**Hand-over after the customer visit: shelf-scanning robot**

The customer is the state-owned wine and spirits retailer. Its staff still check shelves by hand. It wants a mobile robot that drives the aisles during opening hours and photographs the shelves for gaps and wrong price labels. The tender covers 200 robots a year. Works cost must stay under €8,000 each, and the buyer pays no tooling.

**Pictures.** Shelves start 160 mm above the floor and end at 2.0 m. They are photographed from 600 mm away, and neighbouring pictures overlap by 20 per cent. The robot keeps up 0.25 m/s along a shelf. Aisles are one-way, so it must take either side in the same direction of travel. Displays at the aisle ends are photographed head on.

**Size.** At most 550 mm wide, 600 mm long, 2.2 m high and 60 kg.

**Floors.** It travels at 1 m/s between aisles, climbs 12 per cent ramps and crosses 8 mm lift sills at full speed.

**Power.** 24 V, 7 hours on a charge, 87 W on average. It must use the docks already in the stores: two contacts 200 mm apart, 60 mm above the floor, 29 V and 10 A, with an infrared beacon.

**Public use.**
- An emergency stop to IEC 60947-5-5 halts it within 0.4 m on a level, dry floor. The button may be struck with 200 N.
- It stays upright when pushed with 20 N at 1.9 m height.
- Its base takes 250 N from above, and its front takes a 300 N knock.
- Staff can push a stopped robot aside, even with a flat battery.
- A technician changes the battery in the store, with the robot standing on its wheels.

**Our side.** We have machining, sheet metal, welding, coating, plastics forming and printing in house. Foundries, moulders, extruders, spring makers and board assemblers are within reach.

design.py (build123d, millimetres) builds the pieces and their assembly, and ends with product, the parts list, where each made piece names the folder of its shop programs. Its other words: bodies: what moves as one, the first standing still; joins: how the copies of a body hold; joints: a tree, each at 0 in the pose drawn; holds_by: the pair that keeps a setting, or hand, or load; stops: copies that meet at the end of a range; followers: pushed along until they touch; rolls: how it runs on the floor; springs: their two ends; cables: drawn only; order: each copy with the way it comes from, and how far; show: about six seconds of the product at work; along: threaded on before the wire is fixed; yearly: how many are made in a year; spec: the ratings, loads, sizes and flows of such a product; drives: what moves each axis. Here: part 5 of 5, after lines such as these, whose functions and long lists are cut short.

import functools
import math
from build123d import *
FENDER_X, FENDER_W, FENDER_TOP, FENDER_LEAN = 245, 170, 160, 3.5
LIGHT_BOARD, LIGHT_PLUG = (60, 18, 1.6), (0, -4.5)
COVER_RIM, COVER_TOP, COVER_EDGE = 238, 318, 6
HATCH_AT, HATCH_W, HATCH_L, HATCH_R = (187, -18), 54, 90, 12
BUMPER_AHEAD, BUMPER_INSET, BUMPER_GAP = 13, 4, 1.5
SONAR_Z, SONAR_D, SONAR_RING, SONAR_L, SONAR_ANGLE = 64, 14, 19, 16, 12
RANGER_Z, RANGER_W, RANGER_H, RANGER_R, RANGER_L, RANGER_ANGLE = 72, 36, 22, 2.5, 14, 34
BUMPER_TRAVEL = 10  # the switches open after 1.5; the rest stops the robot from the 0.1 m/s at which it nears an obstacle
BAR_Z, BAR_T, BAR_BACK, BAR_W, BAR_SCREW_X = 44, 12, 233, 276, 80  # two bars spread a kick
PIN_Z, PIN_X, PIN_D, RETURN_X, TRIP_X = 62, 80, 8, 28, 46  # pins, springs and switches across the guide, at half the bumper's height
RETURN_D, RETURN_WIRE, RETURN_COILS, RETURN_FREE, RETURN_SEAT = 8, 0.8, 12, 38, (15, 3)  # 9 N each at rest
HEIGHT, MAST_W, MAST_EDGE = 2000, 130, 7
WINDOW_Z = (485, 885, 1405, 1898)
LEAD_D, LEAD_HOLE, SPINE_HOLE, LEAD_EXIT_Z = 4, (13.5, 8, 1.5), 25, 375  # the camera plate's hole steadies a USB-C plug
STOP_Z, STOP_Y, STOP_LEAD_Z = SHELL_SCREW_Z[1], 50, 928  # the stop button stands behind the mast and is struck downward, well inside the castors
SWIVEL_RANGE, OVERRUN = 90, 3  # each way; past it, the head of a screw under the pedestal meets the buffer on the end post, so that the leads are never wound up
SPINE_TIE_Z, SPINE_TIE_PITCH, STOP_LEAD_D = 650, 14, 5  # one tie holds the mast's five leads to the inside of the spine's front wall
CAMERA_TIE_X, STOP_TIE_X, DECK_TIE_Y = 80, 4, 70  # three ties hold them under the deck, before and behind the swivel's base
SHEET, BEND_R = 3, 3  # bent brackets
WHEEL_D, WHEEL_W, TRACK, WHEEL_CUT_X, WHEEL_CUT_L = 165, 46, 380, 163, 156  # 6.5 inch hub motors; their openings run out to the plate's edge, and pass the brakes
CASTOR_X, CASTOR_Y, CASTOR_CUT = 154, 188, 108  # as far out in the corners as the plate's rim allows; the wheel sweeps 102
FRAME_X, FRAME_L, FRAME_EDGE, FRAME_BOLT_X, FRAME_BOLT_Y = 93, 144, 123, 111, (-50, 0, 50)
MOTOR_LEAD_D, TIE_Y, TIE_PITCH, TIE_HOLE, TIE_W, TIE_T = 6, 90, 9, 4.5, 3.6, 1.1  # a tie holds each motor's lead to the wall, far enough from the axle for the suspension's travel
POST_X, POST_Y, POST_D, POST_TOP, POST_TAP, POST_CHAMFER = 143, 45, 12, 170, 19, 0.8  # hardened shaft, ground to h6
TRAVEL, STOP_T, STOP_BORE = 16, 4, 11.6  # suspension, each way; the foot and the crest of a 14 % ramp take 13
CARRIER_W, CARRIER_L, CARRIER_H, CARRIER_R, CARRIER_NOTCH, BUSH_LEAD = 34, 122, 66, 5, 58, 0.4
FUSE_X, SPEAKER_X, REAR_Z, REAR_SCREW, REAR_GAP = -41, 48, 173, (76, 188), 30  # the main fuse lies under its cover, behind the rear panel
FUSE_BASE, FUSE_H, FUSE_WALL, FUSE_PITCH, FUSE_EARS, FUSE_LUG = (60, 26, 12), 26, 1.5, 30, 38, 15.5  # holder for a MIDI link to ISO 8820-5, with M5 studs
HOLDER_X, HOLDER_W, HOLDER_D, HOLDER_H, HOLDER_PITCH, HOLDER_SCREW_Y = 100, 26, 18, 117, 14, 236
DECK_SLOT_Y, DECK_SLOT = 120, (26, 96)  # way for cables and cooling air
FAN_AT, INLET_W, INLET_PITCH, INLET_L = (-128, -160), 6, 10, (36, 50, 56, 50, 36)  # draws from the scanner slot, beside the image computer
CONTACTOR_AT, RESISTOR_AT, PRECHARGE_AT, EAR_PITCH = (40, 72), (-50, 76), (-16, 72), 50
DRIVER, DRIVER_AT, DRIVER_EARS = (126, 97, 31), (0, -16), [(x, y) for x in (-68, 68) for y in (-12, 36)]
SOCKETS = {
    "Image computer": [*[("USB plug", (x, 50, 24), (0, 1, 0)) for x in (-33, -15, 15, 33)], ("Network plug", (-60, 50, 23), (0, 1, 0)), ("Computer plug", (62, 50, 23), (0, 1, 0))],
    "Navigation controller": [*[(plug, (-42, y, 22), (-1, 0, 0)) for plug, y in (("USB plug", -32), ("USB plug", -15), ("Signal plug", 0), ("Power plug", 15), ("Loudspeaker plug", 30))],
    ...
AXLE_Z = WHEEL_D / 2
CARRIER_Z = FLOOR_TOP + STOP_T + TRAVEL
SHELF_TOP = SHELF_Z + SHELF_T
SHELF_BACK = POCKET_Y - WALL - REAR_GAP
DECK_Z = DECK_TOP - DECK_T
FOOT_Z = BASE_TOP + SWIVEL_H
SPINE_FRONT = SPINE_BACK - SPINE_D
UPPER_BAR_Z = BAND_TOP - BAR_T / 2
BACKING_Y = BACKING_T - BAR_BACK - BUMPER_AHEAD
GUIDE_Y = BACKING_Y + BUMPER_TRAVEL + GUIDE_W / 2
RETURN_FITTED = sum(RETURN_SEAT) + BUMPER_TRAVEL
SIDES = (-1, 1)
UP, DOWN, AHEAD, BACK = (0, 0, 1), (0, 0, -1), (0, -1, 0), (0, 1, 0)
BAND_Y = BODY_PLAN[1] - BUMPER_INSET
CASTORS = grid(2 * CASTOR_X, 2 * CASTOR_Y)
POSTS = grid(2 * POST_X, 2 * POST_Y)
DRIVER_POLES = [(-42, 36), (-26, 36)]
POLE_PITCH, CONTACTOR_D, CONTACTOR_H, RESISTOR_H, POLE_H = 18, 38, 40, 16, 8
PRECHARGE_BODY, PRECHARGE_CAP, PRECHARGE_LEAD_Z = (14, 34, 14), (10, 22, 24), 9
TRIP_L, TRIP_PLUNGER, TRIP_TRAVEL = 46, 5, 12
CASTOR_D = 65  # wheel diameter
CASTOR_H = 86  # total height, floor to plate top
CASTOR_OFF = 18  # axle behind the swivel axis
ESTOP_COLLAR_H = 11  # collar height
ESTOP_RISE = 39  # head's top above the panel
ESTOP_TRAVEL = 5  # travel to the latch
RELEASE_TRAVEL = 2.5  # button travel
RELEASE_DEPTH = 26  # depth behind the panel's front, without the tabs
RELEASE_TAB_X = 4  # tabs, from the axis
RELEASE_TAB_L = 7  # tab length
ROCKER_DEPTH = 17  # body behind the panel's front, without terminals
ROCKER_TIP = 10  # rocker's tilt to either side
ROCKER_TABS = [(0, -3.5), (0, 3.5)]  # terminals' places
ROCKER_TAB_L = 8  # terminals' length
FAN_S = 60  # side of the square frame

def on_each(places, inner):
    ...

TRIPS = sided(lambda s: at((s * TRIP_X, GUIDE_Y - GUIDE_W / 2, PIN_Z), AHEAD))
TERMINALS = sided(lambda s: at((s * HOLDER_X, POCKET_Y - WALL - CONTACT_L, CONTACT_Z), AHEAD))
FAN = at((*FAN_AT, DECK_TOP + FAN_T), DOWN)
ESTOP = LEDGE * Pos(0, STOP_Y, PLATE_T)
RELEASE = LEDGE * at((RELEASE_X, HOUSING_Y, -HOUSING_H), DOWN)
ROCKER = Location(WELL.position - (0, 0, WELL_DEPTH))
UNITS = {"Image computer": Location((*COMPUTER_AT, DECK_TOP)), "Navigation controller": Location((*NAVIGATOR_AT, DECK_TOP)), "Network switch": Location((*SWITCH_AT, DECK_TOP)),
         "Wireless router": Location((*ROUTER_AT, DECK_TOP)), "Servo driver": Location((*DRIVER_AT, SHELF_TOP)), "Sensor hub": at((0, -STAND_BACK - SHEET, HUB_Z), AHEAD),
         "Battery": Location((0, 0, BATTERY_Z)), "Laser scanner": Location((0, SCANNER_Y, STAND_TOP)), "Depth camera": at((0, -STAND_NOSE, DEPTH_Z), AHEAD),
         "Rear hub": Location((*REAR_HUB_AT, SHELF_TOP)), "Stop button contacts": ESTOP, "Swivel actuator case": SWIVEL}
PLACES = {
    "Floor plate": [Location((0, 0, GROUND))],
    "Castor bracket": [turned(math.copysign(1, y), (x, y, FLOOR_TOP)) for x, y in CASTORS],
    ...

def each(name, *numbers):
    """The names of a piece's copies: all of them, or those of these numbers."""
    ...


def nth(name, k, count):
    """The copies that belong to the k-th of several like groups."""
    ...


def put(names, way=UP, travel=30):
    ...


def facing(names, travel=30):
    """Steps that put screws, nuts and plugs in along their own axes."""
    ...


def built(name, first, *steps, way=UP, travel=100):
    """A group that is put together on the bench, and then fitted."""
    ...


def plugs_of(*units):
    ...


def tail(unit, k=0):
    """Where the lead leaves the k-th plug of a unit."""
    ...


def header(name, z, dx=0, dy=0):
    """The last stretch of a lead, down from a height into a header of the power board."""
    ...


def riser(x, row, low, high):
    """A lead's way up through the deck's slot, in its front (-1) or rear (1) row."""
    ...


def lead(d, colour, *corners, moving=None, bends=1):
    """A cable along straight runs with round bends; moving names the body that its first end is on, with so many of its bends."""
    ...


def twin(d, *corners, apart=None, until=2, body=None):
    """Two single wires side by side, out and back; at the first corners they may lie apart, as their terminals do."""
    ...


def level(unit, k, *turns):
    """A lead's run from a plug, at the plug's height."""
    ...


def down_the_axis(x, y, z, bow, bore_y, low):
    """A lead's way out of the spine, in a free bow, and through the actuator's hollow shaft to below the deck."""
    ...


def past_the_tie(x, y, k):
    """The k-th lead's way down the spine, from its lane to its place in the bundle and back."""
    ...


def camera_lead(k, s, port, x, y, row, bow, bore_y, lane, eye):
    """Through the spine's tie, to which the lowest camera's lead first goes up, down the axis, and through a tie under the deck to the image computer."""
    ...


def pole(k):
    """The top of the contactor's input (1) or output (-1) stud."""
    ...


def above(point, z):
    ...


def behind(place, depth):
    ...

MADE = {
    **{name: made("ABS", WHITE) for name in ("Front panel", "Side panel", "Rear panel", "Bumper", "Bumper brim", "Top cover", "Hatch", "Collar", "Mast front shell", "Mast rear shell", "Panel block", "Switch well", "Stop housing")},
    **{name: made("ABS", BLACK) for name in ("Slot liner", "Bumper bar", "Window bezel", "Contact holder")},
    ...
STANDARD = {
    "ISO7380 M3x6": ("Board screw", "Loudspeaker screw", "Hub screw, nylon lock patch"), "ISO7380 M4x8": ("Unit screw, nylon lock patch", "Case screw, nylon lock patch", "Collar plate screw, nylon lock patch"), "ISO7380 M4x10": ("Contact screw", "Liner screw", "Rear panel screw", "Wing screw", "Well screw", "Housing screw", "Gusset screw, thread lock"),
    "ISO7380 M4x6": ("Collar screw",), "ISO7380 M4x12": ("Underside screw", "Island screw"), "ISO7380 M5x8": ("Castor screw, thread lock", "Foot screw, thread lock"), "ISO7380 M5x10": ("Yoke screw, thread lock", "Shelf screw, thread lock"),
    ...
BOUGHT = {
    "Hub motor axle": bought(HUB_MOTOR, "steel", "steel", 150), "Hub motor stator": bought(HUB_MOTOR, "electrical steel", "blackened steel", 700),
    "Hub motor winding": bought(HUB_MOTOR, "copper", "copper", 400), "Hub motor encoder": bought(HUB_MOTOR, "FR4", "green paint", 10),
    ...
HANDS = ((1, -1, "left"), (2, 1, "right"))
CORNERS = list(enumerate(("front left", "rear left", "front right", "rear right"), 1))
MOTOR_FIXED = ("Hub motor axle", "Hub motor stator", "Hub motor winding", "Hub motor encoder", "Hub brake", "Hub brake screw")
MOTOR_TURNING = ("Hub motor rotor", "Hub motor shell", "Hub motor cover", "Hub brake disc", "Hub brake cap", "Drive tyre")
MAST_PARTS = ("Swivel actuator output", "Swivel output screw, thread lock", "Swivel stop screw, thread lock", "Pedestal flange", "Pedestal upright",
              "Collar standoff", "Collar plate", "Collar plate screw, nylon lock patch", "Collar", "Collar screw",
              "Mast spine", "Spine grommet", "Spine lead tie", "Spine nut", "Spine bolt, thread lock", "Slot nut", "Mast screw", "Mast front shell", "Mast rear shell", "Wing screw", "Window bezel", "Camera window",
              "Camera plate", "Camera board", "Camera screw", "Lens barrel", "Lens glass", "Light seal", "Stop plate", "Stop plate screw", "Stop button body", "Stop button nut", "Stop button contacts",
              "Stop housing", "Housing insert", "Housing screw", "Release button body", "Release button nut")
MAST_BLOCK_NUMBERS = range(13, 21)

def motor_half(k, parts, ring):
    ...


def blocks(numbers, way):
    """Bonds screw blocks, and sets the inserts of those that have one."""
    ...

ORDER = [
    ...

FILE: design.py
    *[put(part, UP, 35) for pair in zip(each("Pedestal washer"), each("Pedestal bolt, thread lock")) for part in pair], *facing(plugs_of(*list(UNITS)[:4], "Swivel actuator case"), 14),
    {"put": each("Camera lead tie") + each("Stop lead tie"), "in_place": "tied"},
    put("Top cover-1", UP, 1750), put(each("Cover screw")), put("Collar plate-1", UP, 1680), put(each("Collar plate screw, nylon lock patch")),
    *built("mast front", "Mast front shell-1", blocks(MAST_BLOCK_NUMBERS, BACK), put(each("Window bezel"), AHEAD), put(each("Camera window"), AHEAD), way=AHEAD, travel=70),
    put(each("Wing screw"), BACK, 60), put("Mast rear shell-1", BACK, 60), put(each("Mast screw")[8:], BACK),
    put("Collar-1", UP, 1720), put(each("Collar screw")),
    *built("stop button", "Stop plate-1", put(["Stop button body-1", "Stop button head-1"]), put("Stop button nut-1", DOWN), put("Stop button contacts-1", DOWN), facing(plugs_of("Stop button contacts"), 12),
           built("stop housing", "Stop housing-1", put(each("Housing insert")), put(["Release button body-1", "Release button cap-1"], DOWN, 45), put("Release button nut-1", UP, 60), way=DOWN, travel=60),
           put(each("Housing screw")), way=BACK, travel=50),
    put(each("Stop plate screw"), BACK),
    *facing(plugs_of("Battery")), put("Rear panel-1", BACK, 100), put(each("Rear panel screw"), BACK),
    *built("hatch", "Hatch-1", put(each("Hatch magnet", 3, 4), DOWN), travel=20),
]

BLOCK_HOSTS = [*[f"Side panel-{k}" for k in (1, 1, 2, 2)] * 2, *["Bay window-1"] * 2, *["Slot liner-1"] * 2, *["Mast front shell-1"] * 8, *["Bay window-1"] * 2]
JOINS = [
    *[[block, host, "glue"] for block, host in zip(each("Panel block"), BLOCK_HOSTS)],
    *[[insert, block, "press"] for insert, block in zip(each("Block insert"), each("Panel block"))],
    *[[insert, f"Bumper bar-{k}", "press"] for k in (1, 2) for insert in nth("Bar insert", k, 2)],
    *[[insert, f"Contact holder-{k}", "press"] for insert, k in zip(each("Holder insert"), (1, 1, 2, 2, 1, 2))],
    *[[insert, "Stop housing-1", "press"] for insert in each("Housing insert")],
    *[[nut, f"Frame wall-{k}", "press"] for nut, k in zip(each("Frame nut") + nth("Sheet nut", 1, 4), (1, 1, 1, 2, 2, 2) * 2 + (1, 1, 2, 2))],
    *[[nut, "Electronics shelf-1", "press"] for nut in nth("Sheet nut", 2, 4)],
    *[[bush, f"Wheel carrier-{k}", "glue"] for bush, k in zip(each("Guide bush"), (1, 1, 2, 2) * 2)],  # retaining compound
    *[[stop, post, "press"] for stop, post in zip(each("Stop ring"), each("Guide post") * 2)],  # stretched on
    *[[dowel, "Main deck-1", "press"] for dowel in each("Dowel")],
    *[[f"Charging contact-{k}", f"Contact holder-{k}", "press"] for k, _, _ in HANDS],
    *[[f"Motor lead tie-{k}", f"Frame wall-{k}", "tie"] for k, _, _ in HANDS],
    ["Spine lead tie-1", "Mast spine-1", "tie"], *[[tie, "Main deck-1", "tie"] for tie in each("Camera lead tie") + each("Stop lead tie")],
    *[[plug, f"{unit}-{n // len(SOCKETS[unit]) + 1}", "press"] for unit in SOCKETS for n, plug in enumerate(plugs_of(unit))],  # latches and contact springs hold them
    *[[seal, camera, "glue"] for seal, camera in zip(each("Light seal"), each("Camera board"))],
    *[[bezel, "Mast front shell-1", "glue"] for bezel in each("Window bezel")],
    *[[pane, bezel, "glue"] for pane, bezel in zip(each("Camera window"), each("Window bezel"))],
    *[[part, "Front panel-1", "glue"] for part in ["Bay window-1", *each("Light lens")]],
    *[[part, "Bumper-1", "glue"] for part in ["Bumper brim-1", *each("Bumper bar"), *each("Ultrasonic sensor", 1, 2, 3), *each("Range sensor")]], ["Bumper brim-1", "Bumper bar-2", "glue"],
    *[[sensor, f"Contact holder-{k}", "glue"] for k, _, _ in HANDS for sensor in (f"Ultrasonic sensor-{3 + k}", f"Beacon receiver-{k}")],
    *[[magnet, host, "glue"] for magnet, host in zip(each("Hatch magnet"), ["Switch well-1"] * 2 + ["Hatch-1"] * 2)],
    *[[f"Hatch magnet-{k}", f"Hatch magnet-{k + 2}", "magnet"] for k in (1, 2)],
    ["Battery pad-1", "Sensor stand-1", "glue"], ["Battery pad-2", "Battery retainer-1", "glue"],
    ["Main switch body-1", "Switch well-1", "snap"],
    ["Swivel buffer-1", "Swivel end post-1", "glue"],  # contact adhesive
    ["Pedestal upright-1", "Pedestal flange-1", "weld"],  # MIG fillet, on the outside
    *[[bracket, "Floor plate-1", "weld"] for bracket in each("Castor bracket")],  # MIG fillets of 4 outside both cheeks, in a jig that holds the four seats in one plane
]

# Supply rails
#   24 V pack, 30 Ah: battery plug > 40 A main fuse, under its cover > contactor (50 A) > servo driver, 6 mm2 wire; 17 A rated, 36 A peak.
#     Each hub motor hangs on one channel of the driver (30 A peak) by one hybrid cable: three phases, two cores for its brake, seven for Hall sensors and encoder, and the screen.
#     Above 31 V the driver's chopper puts braking energy (37 J a stop at most) into the braking resistor, so a full pack need not take it.
#     The thin precharge and sense wire starts behind a 1 A fuse of its own, which a 4 mm2 lead joins to the contactor's output stud.
#     The swivel's actuator (3 A rated, 7 A peak, with its own 10 A fuse) hangs on the driver's supply terminals by 4 mm2 wire, behind the contactor, and its brake closes when that drops.
#     Its CAN, logic supply and safe torque off are looped through the driver. The controller limits it to 5 N m, and turns it only between shelves.
#   24 V, 3.2 A, and 4.2 A while the brakes open: main fuse > 4 mm2 wire > power board (5 A blade fuse) > main switch > both converters, image computer with its cameras (1.3 A),
#     the logic of driver and swivel (0.25 A; encoders and CAN stay alive through a stop), and the two NC contacts of the stop button:
#     the first feeds the contactor's coil (0.13 A) and a 150 ohm precharge of the driver's link. The board closes the contactor once the link is at 90 %, and reads a weld from a link that stays up;
#     the second feeds the driver's safe-torque-off input and both brakes (1.3 A to open, then half the voltage). Either contact alone takes the torque away.
#     Stopped, switched off or flat, the brakes close: 2 x 6 N m are 145 N at the floor. They stop 1.2 m/s at 2.8 m/s2, in 0.25 m and the 0.05 m of their closing,
#     and hold twice the pull of a 14 % ramp; a wet floor's grip allows 1.5 m/s2. The controller tries them against the motors before each run. The computers stay on.
#     Either bumper switch opens the driver's quick-stop input through the sensor hub: the motors brake at 2 m/s2 and hold, and the contactor stays in. The board bridges it to back away.
#   24 V brake release, 1.3 A: 5 A blade fuse, ahead of main switch and stop button > release button > the driver's forced-release input, which reaches the brakes alone.
#     While it is held, a stopped or switched-off robot is wheeled by the grip. With a dead pack, a 5 mm key through each fender opens the brakes by their screws.
#   12 V, 2 A, converter on the power board, loaded with 1.9 A at most: navigation controller with its sensors, network switch, router, fan, both light boards.
#   5 V, 1 A, converter on the power board: its own controller; the sensor hub with three ultrasonic sensors, two range sensors and two bumper switches;
#     the rear hub with two ultrasonic sensors and two beacon receivers.
#   5 V by USB: four cameras from the image computer; laser scanner and depth camera from the navigation controller, which also has the driver on CAN, and the loudspeaker.
#   Charge, 29 V 10 A: rear contacts > 2.5 mm2 wire > ideal diode, and a 15 A blade fuse in each pole, on the power board > pack. The diode keeps the contacts dead, and the board reads the dock's voltage on them.
#     7.5 A reach the pack while the robot stays on, so a shift is put back in a little over 3 h; the pack's protection board ends the charge.
PLUS, MINUS = (Vector(DRIVER_AT[0] + x, DRIVER_AT[1] + y, SHELF_TOP + DRIVER[2] + 6) for x, y in DRIVER_POLES[::-1])
TIED_X = FRAME_X + SHEET + MOTOR_LEAD_D / 2
LUG_Y = SHELF_BACK + FUSE_LUG
PRECHARGE_IN, PRECHARGE_OUT = (Vector(PRECHARGE_AT[0] + PRECHARGE_BODY[0] / 2, PRECHARGE_AT[1] + s * POLE_PITCH / 2, SHELF_TOP + PRECHARGE_LEAD_Z) for s in SIDES)
LOOM = SHELF_TOP + 58  # leads cross the shelf at about this height
UNDER_DECK = DECK_Z - 22  # the mast's leads leave the actuator's shaft at this height
SWIVEL_POWER, SWIVEL_BUS = (tail("Swivel actuator case", k) for k in (0, 1))
SONARS, PACK_Z = PLACES["Ultrasonic sensor"], tail("Battery").Z
CABLES = [
    *[lead(MOTOR_LEAD_D, "black", (s * (POST_X - CARRIER_W / 2), 0, AXLE_Z), (s * (TIED_X + 2), 0, AXLE_Z), *[(s * TIED_X, y - TIE_Y, AXLE_Z) for y in (6, -6)], (s * 104, -126, AXLE_Z), (s * 104, -126, tail("Servo driver").Z),
           *level("Servo driver", k - 1, (None, -112))[::-1], moving=f"{hand} carrier")
      for k, s, hand in HANDS],
    # The pack's leads hang behind the shelf; unplugged, they are lifted out of the pack's way
    lead(5, "red", tail("Battery") - (5, 0, 0), (-5, 180, PACK_Z), (FUSE_X - FUSE_PITCH / 2, LUG_Y, PACK_Z), (FUSE_X - FUSE_PITCH / 2, LUG_Y, REAR_Z - 4)),
    lead(5, "black", tail("Battery") + (5, 0, 0), (5, LUG_Y, PACK_Z), (5, LUG_Y, REAR_Z - 4), (5, 175, REAR_Z - 4), (-20, 90, LOOM), above(MINUS, LOOM), MINUS),
    lead(5, "red", (FUSE_X + FUSE_PITCH / 2 + 4.5, LUG_Y, REAR_Z), (13, LUG_Y, REAR_Z), (13, 180, REAR_Z + 4), (CONTACTOR_AT[0], 112, LOOM + 10), above(pole(1), LOOM + 10), pole(1)),
    lead(5, "red", pole(-1), above(pole(-1), LOOM + 10), above(PLUS, LOOM + 10), PLUS),
    lead(4, "red", pole(1) - (4, 0, 5), (0, 81, 182.5), *riser(-30, -1, 186, 298), *header("supply", 298, 3.6)),
    lead(4, "black", MINUS - (6.5, 0, 3), (-68, 20, 173.5), (-68, 60, 190), *riser(-38, -1, 190, 298), *header("supply", 298, -3.6)),
    *twin(1.6, (CONTACTOR_AT[0] - 19, CONTACTOR_AT[1], 167), (4, CONTACTOR_AT[1], 167), *riser(-12, -1, 176, 284), *header("coil", 284, -1.25)),
    lead(4, "red", pole(-1) - (4, 0, 5), (16, 63, 182.5), PRECHARGE_IN + (16, 0, 0), PRECHARGE_IN),
    lead(1.6, "orange", PRECHARGE_OUT, PRECHARGE_OUT + (12, 0, 0), (3, 102, 150), *riser(-6, -1, 190, 284), *header("coil", 284, 2.5)),
    lead(4.5, "grey", tail("Servo driver", 3), above(tail("Servo driver", 3), 216), *riser(14, -1, 216, 288), *header("driver", 288)),
    *twin(2, (RESISTOR_AT[0], RESISTOR_AT[1] - EAR_PITCH / 2 + 6, 149), (RESISTOR_AT[0], 44, 149), (RESISTOR_AT[0], 44, 191), above(tail("Servo driver", 4), 191), tail("Servo driver", 4)),
    *[lead(3.5, colour, (place * Pos(0, 16, 2.5)).position, (s * HOLDER_X, 226.5, 82), (s * 110, 224, 100), (s * 110, 224, LOOM), (s * 90, 190, LOOM + 6), *riser(-32 + 4 * s, 1, LOOM + 6, 304), *header("charge", 304, 0, 2.85 * s))
      for place, s, colour in zip(TERMINALS, SIDES, ("red", "black"))],
    *[lead(2.5, "grey", behind(place, SONAR_L), behind(place, SONAR_L + run), above(behind(place, SONAR_L + run), high), above(tail("Rear hub", k), high), tail("Rear hub", k))
      for place, run, high, k in zip(SONARS[3:] + PLACES["Beacon receiver"], (26, 26, 19, 19), (186, 192, 191, 196), (0, 3, 1, 2))],
    lead(3, "grey", tail("Rear hub", 4), above(tail("Rear hub", 4), 186), *riser(11, 1, 212, 294), *header("rear hub", 294)),
    *twin(1.2, behind(FAN * Pos(0, -FAN_S / 2), -0.6), behind(FAN * Pos(0, -FAN_S / 2 - 12), -0.6), (FAN_AT[0], -100, 290), (FAN_AT[0], 40, 290), (-56, 120, 309), *header("fan", 309)),
    *[wire for place, (_, s, hand) in zip(on_each(PLACES["Light board"], [Pos(LIGHT_PLUG)]), HANDS)
      for wire in twin(1.2, behind(place, 6), behind(place, 30), (s * 62, -100, LOOM - 4), (s * 62, 0, LOOM - 8), *riser(1 + 3 * s, 1, 222, 298), *header(f"{hand} light", 298))],
    lead(3, "grey", *level("Sensor hub", 7, (74, None)), (74, -143, 183), (72, 90, 186), *riser(24, -1, 200, 282), *header("hub", 282)),
    lead(2.5, "grey", behind(SONARS[1], SONAR_L - 2) + (6, 0, 3.5), (109, -252, 76), (109, -208, 84), (20, -196, 100), *level("Sensor hub", 3, (None, -176))[::-1], moving="bumper"),
    *[lead(2.5, "grey", behind(place, SONAR_L), behind(place, SONAR_L + 10), above(behind(place, SONAR_L + 10), 100), (s * 112, -210, 98), (s * 40, -196, 88), *level("Sensor hub", 3 + 2 * s, (None, -178))[::-1],
           moving="bumper") for place, s in zip(SONARS[:3:2], SIDES)],
    *[lead(2.5, "grey", behind(place, RANGER_L), behind(place, RANGER_L + 10), above(behind(place, RANGER_L + 10), 104), (s * 140, -204, 104), (s * 60, -188, 94), *level("Sensor hub", 3 + 3 * s, (None, -174))[::-1],
           moving="bumper") for place, s in zip([ranger * Pos(-13 * s, 4) for ranger, s in zip(PLACES["Range sensor"], SIDES)], SIDES)],
    *[wire for place, s in zip(TRIPS, SIDES) for wire in twin(1.2, behind(place, TRIP_L), behind(place, TRIP_L + 10), *level("Sensor hub", 3 + s, (None, -172))[::-1])],
    lead(3.5, "black", *level("Depth camera", 0, (70, None)), (70, -170, 172), (76, -80, 214), (40, 120, 224), *level("Navigation controller", 0, (40, None))[::-1]),
    lead(3.5, "black", *level("Laser scanner", 0, (None, -90)), (60, 30, 218), *riser(33, 1, 218, 266), *level("Navigation controller", 1, (62, None))[::-1]),
    lead(3, "violet", tail("Servo driver", 2), above(tail("Servo driver", 2), 224), *riser(25, 1, 224, 272), *level("Navigation controller", 2, (74, None))[::-1]),
    lead(4, "red", *level("Navigation controller", 3, (68, None)), (68, 167, 300), *header("navigator", 300)),
    *twin(1.2, (SPEAKER_X, SHELF_BACK - 9.5, REAR_Z + 17), (SPEAKER_X, 184, REAR_Z + 17), (SPEAKER_X, 184, 218), *riser(18, 1, 224, 277), (74, 138, 277), *level("Navigation controller", 4, (78, None))[::-1], apart=(3, 0, 0)),
    lead(4, "red", *level("Image computer", 5, (None, 64)), (-15, 122, 296), *header("computer", 296)),
    *[lead(4, colour, terminal + (0, 6.5, -3), terminal + (0, 30, -3), above(terminal + (0, 30, 0), 222), *riser(SWIVEL_POWER.X + 2.1 * s, 1, 222, SWIVEL_POWER.Z), SWIVEL_POWER + (2.1 * s, 0, 0))
      for terminal, s, colour in zip((MINUS, PLUS), SIDES, ("black", "red"))],
    lead(3, "violet", tail("Servo driver", 5), above(tail("Servo driver", 5), 191), (60, 66, 200), *riser(32, -1, 202, SWIVEL_BUS.Z), SWIVEL_BUS + (0, 20, 0), SWIVEL_BUS),
    lead(3.5, "red", *level("Network switch", 3, (-104, None)), (-76, 30, 284), (-70, 140, 304), *header("switch", 304)),
    lead(3.5, "red", *level("Wireless router", 1, (-70, None)), (-70, 166, 298), *header("router", 298)),
    # Four of the stop lead's six cores end in its plug, and two go on to the brake release. It has 150 more in the spine, above the tie, so that it is plugged in outside the mast
    lead(STOP_LEAD_D, "yellow", tail("Stop button contacts"), (0, 16, STOP_LEAD_Z), (12, 14, STOP_LEAD_Z - 36), *past_the_tie(12, 14, 4), (12, 14, LEAD_EXIT_Z + 85), (0, 24, LEAD_EXIT_Z + 40),
         *down_the_axis(0, 24, LEAD_EXIT_Z + 6, -30, -9.5, UNDER_DECK - 6), *[(STOP_TIE_X, DECK_TIE_Y + y, DECK_Z - STOP_LEAD_D / 2) for y in (-6, 9)],
         (STOP_TIE_X, DECK_SLOT_Y, UNDER_DECK - 6), (STOP_TIE_X, DECK_SLOT_Y - 8, 304), *header("stop", 304), moving="mast", bends=12),
    *twin(1.4, behind(RELEASE, RELEASE_DEPTH + RELEASE_TAB_L), behind(RELEASE, RELEASE_DEPTH + RELEASE_TAB_L + 10), (20, 71, 946), (20, 71, STOP_LEAD_Z), tail("Stop button contacts") + (6, 3, 0), apart=(RELEASE_TAB_X, 0, 0), body="mast"),
    *twin(2.4, behind(ROCKER, ROCKER_DEPTH + ROCKER_TAB_L), (*HATCH_AT, 260), (136, HATCH_AT[1], 260), (136, 70, 260), (-24, 70, 260), (-24, 104, 286), *header("main switch", 286), apart=(*ROCKER_TABS[1], 0)),
    lead(4.5, "blue", *level("Image computer", 4, (None, -37)), tail("Network switch", 0)),
    lead(4.5, "blue", *level("Network switch", 1, (-86, None)), (-86, 66, 276), (130, 66, 276), *level("Navigation controller", 5, (None, 66))[::-1]),
    lead(4.5, "blue", *level("Network switch", 2, (-62, None), (-62, 136)), tail("Wireless router", 0)),
    # The mast's five leads are robot cables for a twist of 180 degrees a metre each way. They twist between the spine's tie and the deck's, and lie loose in the grommet and the shaft; no plug feels it
    *[camera_lead(k, s, port, *way) for k, (s, port, way) in enumerate(zip(SIDES * 2, (1, 2, 0, 3), [(4.7, 27, 3, -22, -6, -2, 19)] * 2 + [(14.5, 35, -3, -16, -1, 2, 29)] * 2))],
]

product = {
    "name": "Shelf-scanning mobile robot",
    "yearly": 200,
    "pieces": {**{name: {"folder": name.lower().replace(" ", "_"), **piece} for name, piece in MADE.items()},
               **{name: {"bought": size} for size, names in STANDARD.items() for name in names}, **BOUGHT,
               **{name: {"bought": "ISO7380 M4x" + length, "finish": "blackened steel"} for name, length in (("Liner screw", "10"), ("Collar screw", "6"))}},
    "bodies": {
        "frame": ["Floor plate-1"],
        **{f"{hand} carrier": [f"Wheel carrier-{k}", f"Axle cap-{k}", *nth("Axle cap screw, thread lock", k, 4), *nth("Guide bush", k, 2), *nth("Guide bush", k + 2, 2), *motor_half(k, MOTOR_FIXED, "inner")] for k, _, hand in HANDS},
        **{f"{hand} wheel": motor_half(k, MOTOR_TURNING, "outer") for k, _, hand in HANDS},
        **{f"{name} fork": [f"Castor fork-{k}"] for k, name in CORNERS},
        **{f"{name} castor wheel": [f"Castor wheel-{k}"] for k, name in CORNERS},
        "bumper": ["Bumper-1", "Bumper brim-1", "Bumper backing-1", *each("Bumper bar"), *each("Bar insert"), *each("Backing screw"), *each("Ultrasonic sensor", 1, 2, 3), *each("Range sensor"),
                   *each("Bumper pin, nylon lock patch")],
        **{f"{hand} plunger": [f"Bumper switch plunger-{k}"] for k, _, hand in HANDS},
        "mast": [*[copy for part in MAST_PARTS for copy in each(part)], *each("Panel block", *MAST_BLOCK_NUMBERS), *each("Block insert", *MAST_BLOCK_NUMBERS), *plugs_of("Camera board", "Stop button contacts")],
        "stop button": ["Stop button head-1"], "release button": ["Release button cap-1"], "rocker": ["Main switch rocker-1"], "fan rotor": ["Fan rotor-1"],
    },
    "joins": JOINS,
    "joints": [
        *[{"name": f"{hand} suspension", "type": "slide", "on": "frame", "moves": f"{hand} carrier", "at": [s * POST_X, 0, AXLE_Z], "axis": UP, "range": [-TRAVEL, TRAVEL], "holds_by": "load"}  # the floor carries it against its springs
          for _, s, hand in HANDS],
        *[{"name": f"{hand} drive", "type": "hinge", "on": f"{hand} carrier", "moves": f"{hand} wheel", "at": [s * TRACK / 2, 0, AXLE_Z], "axis": [1, 0, 0]} for _, s, hand in HANDS],
        *[{"name": f"{name} swivel", "type": "hinge", "on": "frame", "moves": f"{name} fork", "at": [x, y, CASTOR_H], "axis": UP} for (_, name), (x, y) in zip(CORNERS, CASTORS)],
        *[{"name": f"{name} castor", "type": "hinge", "on": f"{name} fork", "moves": f"{name} castor wheel", "at": [x, y + CASTOR_OFF, CASTOR_D / 2], "axis": [1, 0, 0]} for (_, name), (x, y) in zip(CORNERS, CASTORS)],
        {"name": "bumper", "type": "slide", "on": "frame", "moves": "bumper", "at": [0, GUIDE_Y, PIN_Z], "axis": BACK, "range": [0, BUMPER_TRAVEL]},  # it also swings in the slots of its pins
        *[{"name": f"{hand} bumper switch", "type": "slide", "on": "frame", "moves": f"{hand} plunger", "at": [s * TRIP_X, GUIDE_Y, PIN_Z], "axis": BACK, "range": [0, TRIP_TRAVEL]} for _, s, hand in HANDS],
        {"name": "mast swivel", "type": "hinge", "on": "frame", "moves": "mast", "at": [0, 0, FOOT_Z], "axis": UP, "range": [-SWIVEL_RANGE, SWIVEL_RANGE]},
        {"name": "stop button", "type": "slide", "on": "mast", "moves": "stop button", "at": list(behind(ESTOP, -ESTOP_RISE)), "axis": DOWN, "range": [0, ESTOP_TRAVEL]},
        {"name": "brake release", "type": "slide", "on": "mast", "moves": "release button", "at": list(RELEASE.position), "axis": UP, "range": [0, RELEASE_TRAVEL]},
        {"name": "main switch", "type": "hinge", "on": "frame", "moves": "rocker", "at": list(ROCKER.position), "axis": [-1, 0, 0], "range": [0, 2 * ROCKER_TIP]},
        {"name": "fan", "type": "hinge", "on": "frame", "moves": "fan rotor", "at": list(FAN.position), "axis": UP},
    ],
    "stops": [
        *[{"joint": f"{hand} suspension", "at": end * TRAVEL, "between": [f"Wheel carrier-{k}", f"Stop ring-{2 * k + shift}"]} for k, _, hand in HANDS for end, shift in ((1, 0), (-1, 4))],
        {"joint": "bumper", "at": 0, "between": ["Bumper pin, nylon lock patch-1", "Bumper guide-1"]}, {"joint": "bumper", "at": BUMPER_TRAVEL, "between": ["Bumper backing-1", "Bumper guide-1"]},
    ],
    "followers": [{"joint": f"{hand} bumper switch", "between": [f"Bumper switch plunger-{k}", "Bumper backing-1"], "toward": -1} for k, _, hand in HANDS],
    "springs": [
        *[{"copy": name, "from": ["left carrier" if x < 0 else "right carrier", [x, y, CARRIER_Z + CARRIER_H]], "to": ["frame", [x, y, POST_TOP]]} for name, (x, y) in zip(each("Suspension spring"), POSTS)],
        *[{"copy": f"Bumper spring-{k}", "from": ["bumper", [s * RETURN_X, BACKING_Y - RETURN_SEAT[1], PIN_Z]], "to": ["frame", [s * RETURN_X, BACKING_Y - RETURN_SEAT[1] + RETURN_FITTED, PIN_Z]]} for k, s, _ in HANDS],
    ],
    # The controller holds the speed to 1.2 m/s, and slows to 0.1 m/s as the scanner or a sensor sees something come near; it never backs faster than 0.1 m/s
    "drives": [*[{"joint": f"{hand} drive", "by": [f"Hub motor stator-{k}", f"Hub motor rotor-{k}"], "rated": 8, "peak": 15, "speed": 1200, "brake": True} for k, _, hand in HANDS],
               {"joint": "mast swivel", "by": ["Swivel actuator case-1", "Swivel actuator output-1"], "rated": 17, "peak": 39, "speed": 90, "brake": True}],
    "rolls": {"along": AHEAD, "wheels": [*[[f"{hand} drive", f"Drive tyre-{k}"] for k, _, hand in HANDS], *[[f"{name} castor", f"Castor wheel-{k}"] for k, name in CORNERS]]},
    "cables": CABLES,
    "order": ORDER,
    "show": [
        {"light": True, "move": {"mast swivel": SWIVEL_RANGE}, "seconds": 1},
        {"move": {"roll": 450}, "seconds": 1.5},
        {"move": {"left suspension": 8, "right suspension": 8, "bumper": BUMPER_TRAVEL}, "seconds": 0.4},
        {"move": {"left suspension": 0, "right suspension": 0, "bumper": 0}, "seconds": 0.4},
        {"move": {"mast swivel": -SWIVEL_RANGE, **{f"{name} swivel": 180 for _, name in CORNERS}}, "seconds": 2},
        {"move": {"roll": 0}, "seconds": 1.5},
    ],
    "spec": {"grams": 45000,
             "size": [2 * FENDER_X, None, HEIGHT], "volts": 24, "watts": 87, "run_hours": 7,
             "loads": [{"on": "Mast spine-1", "newtons": 20, "way": BACK, "at": [0, SPINE_FRONT, WINDOW_Z[-1]]},
                       {"on": "Stop button body-1", "newtons": 200, "way": DOWN, "at": list(behind(ESTOP, -ESTOP_COLLAR_H))},
                       {"on": "Castor bracket-2", "newtons": 1400, "way": UP, "at": [-CASTOR_X, CASTOR_Y + CASTOR_OFF, CASTOR_H]},  # the blow of an 8 mm sill at full speed
                       {"on": "Top cover-1", "newtons": 250, "way": DOWN, "at": [0, -170, COVER_TOP]},
                       {"on": "Bumper-1", "newtons": 300, "way": BACK, "at": [0, -BAND_Y - BUMPER_AHEAD, BAR_Z]},
                       {"on": "Bumper-1", "newtons": 300, "way": BACK, "at": [0, -BAND_Y - BUMPER_AHEAD, UPPER_BAR_Z]}]},
}
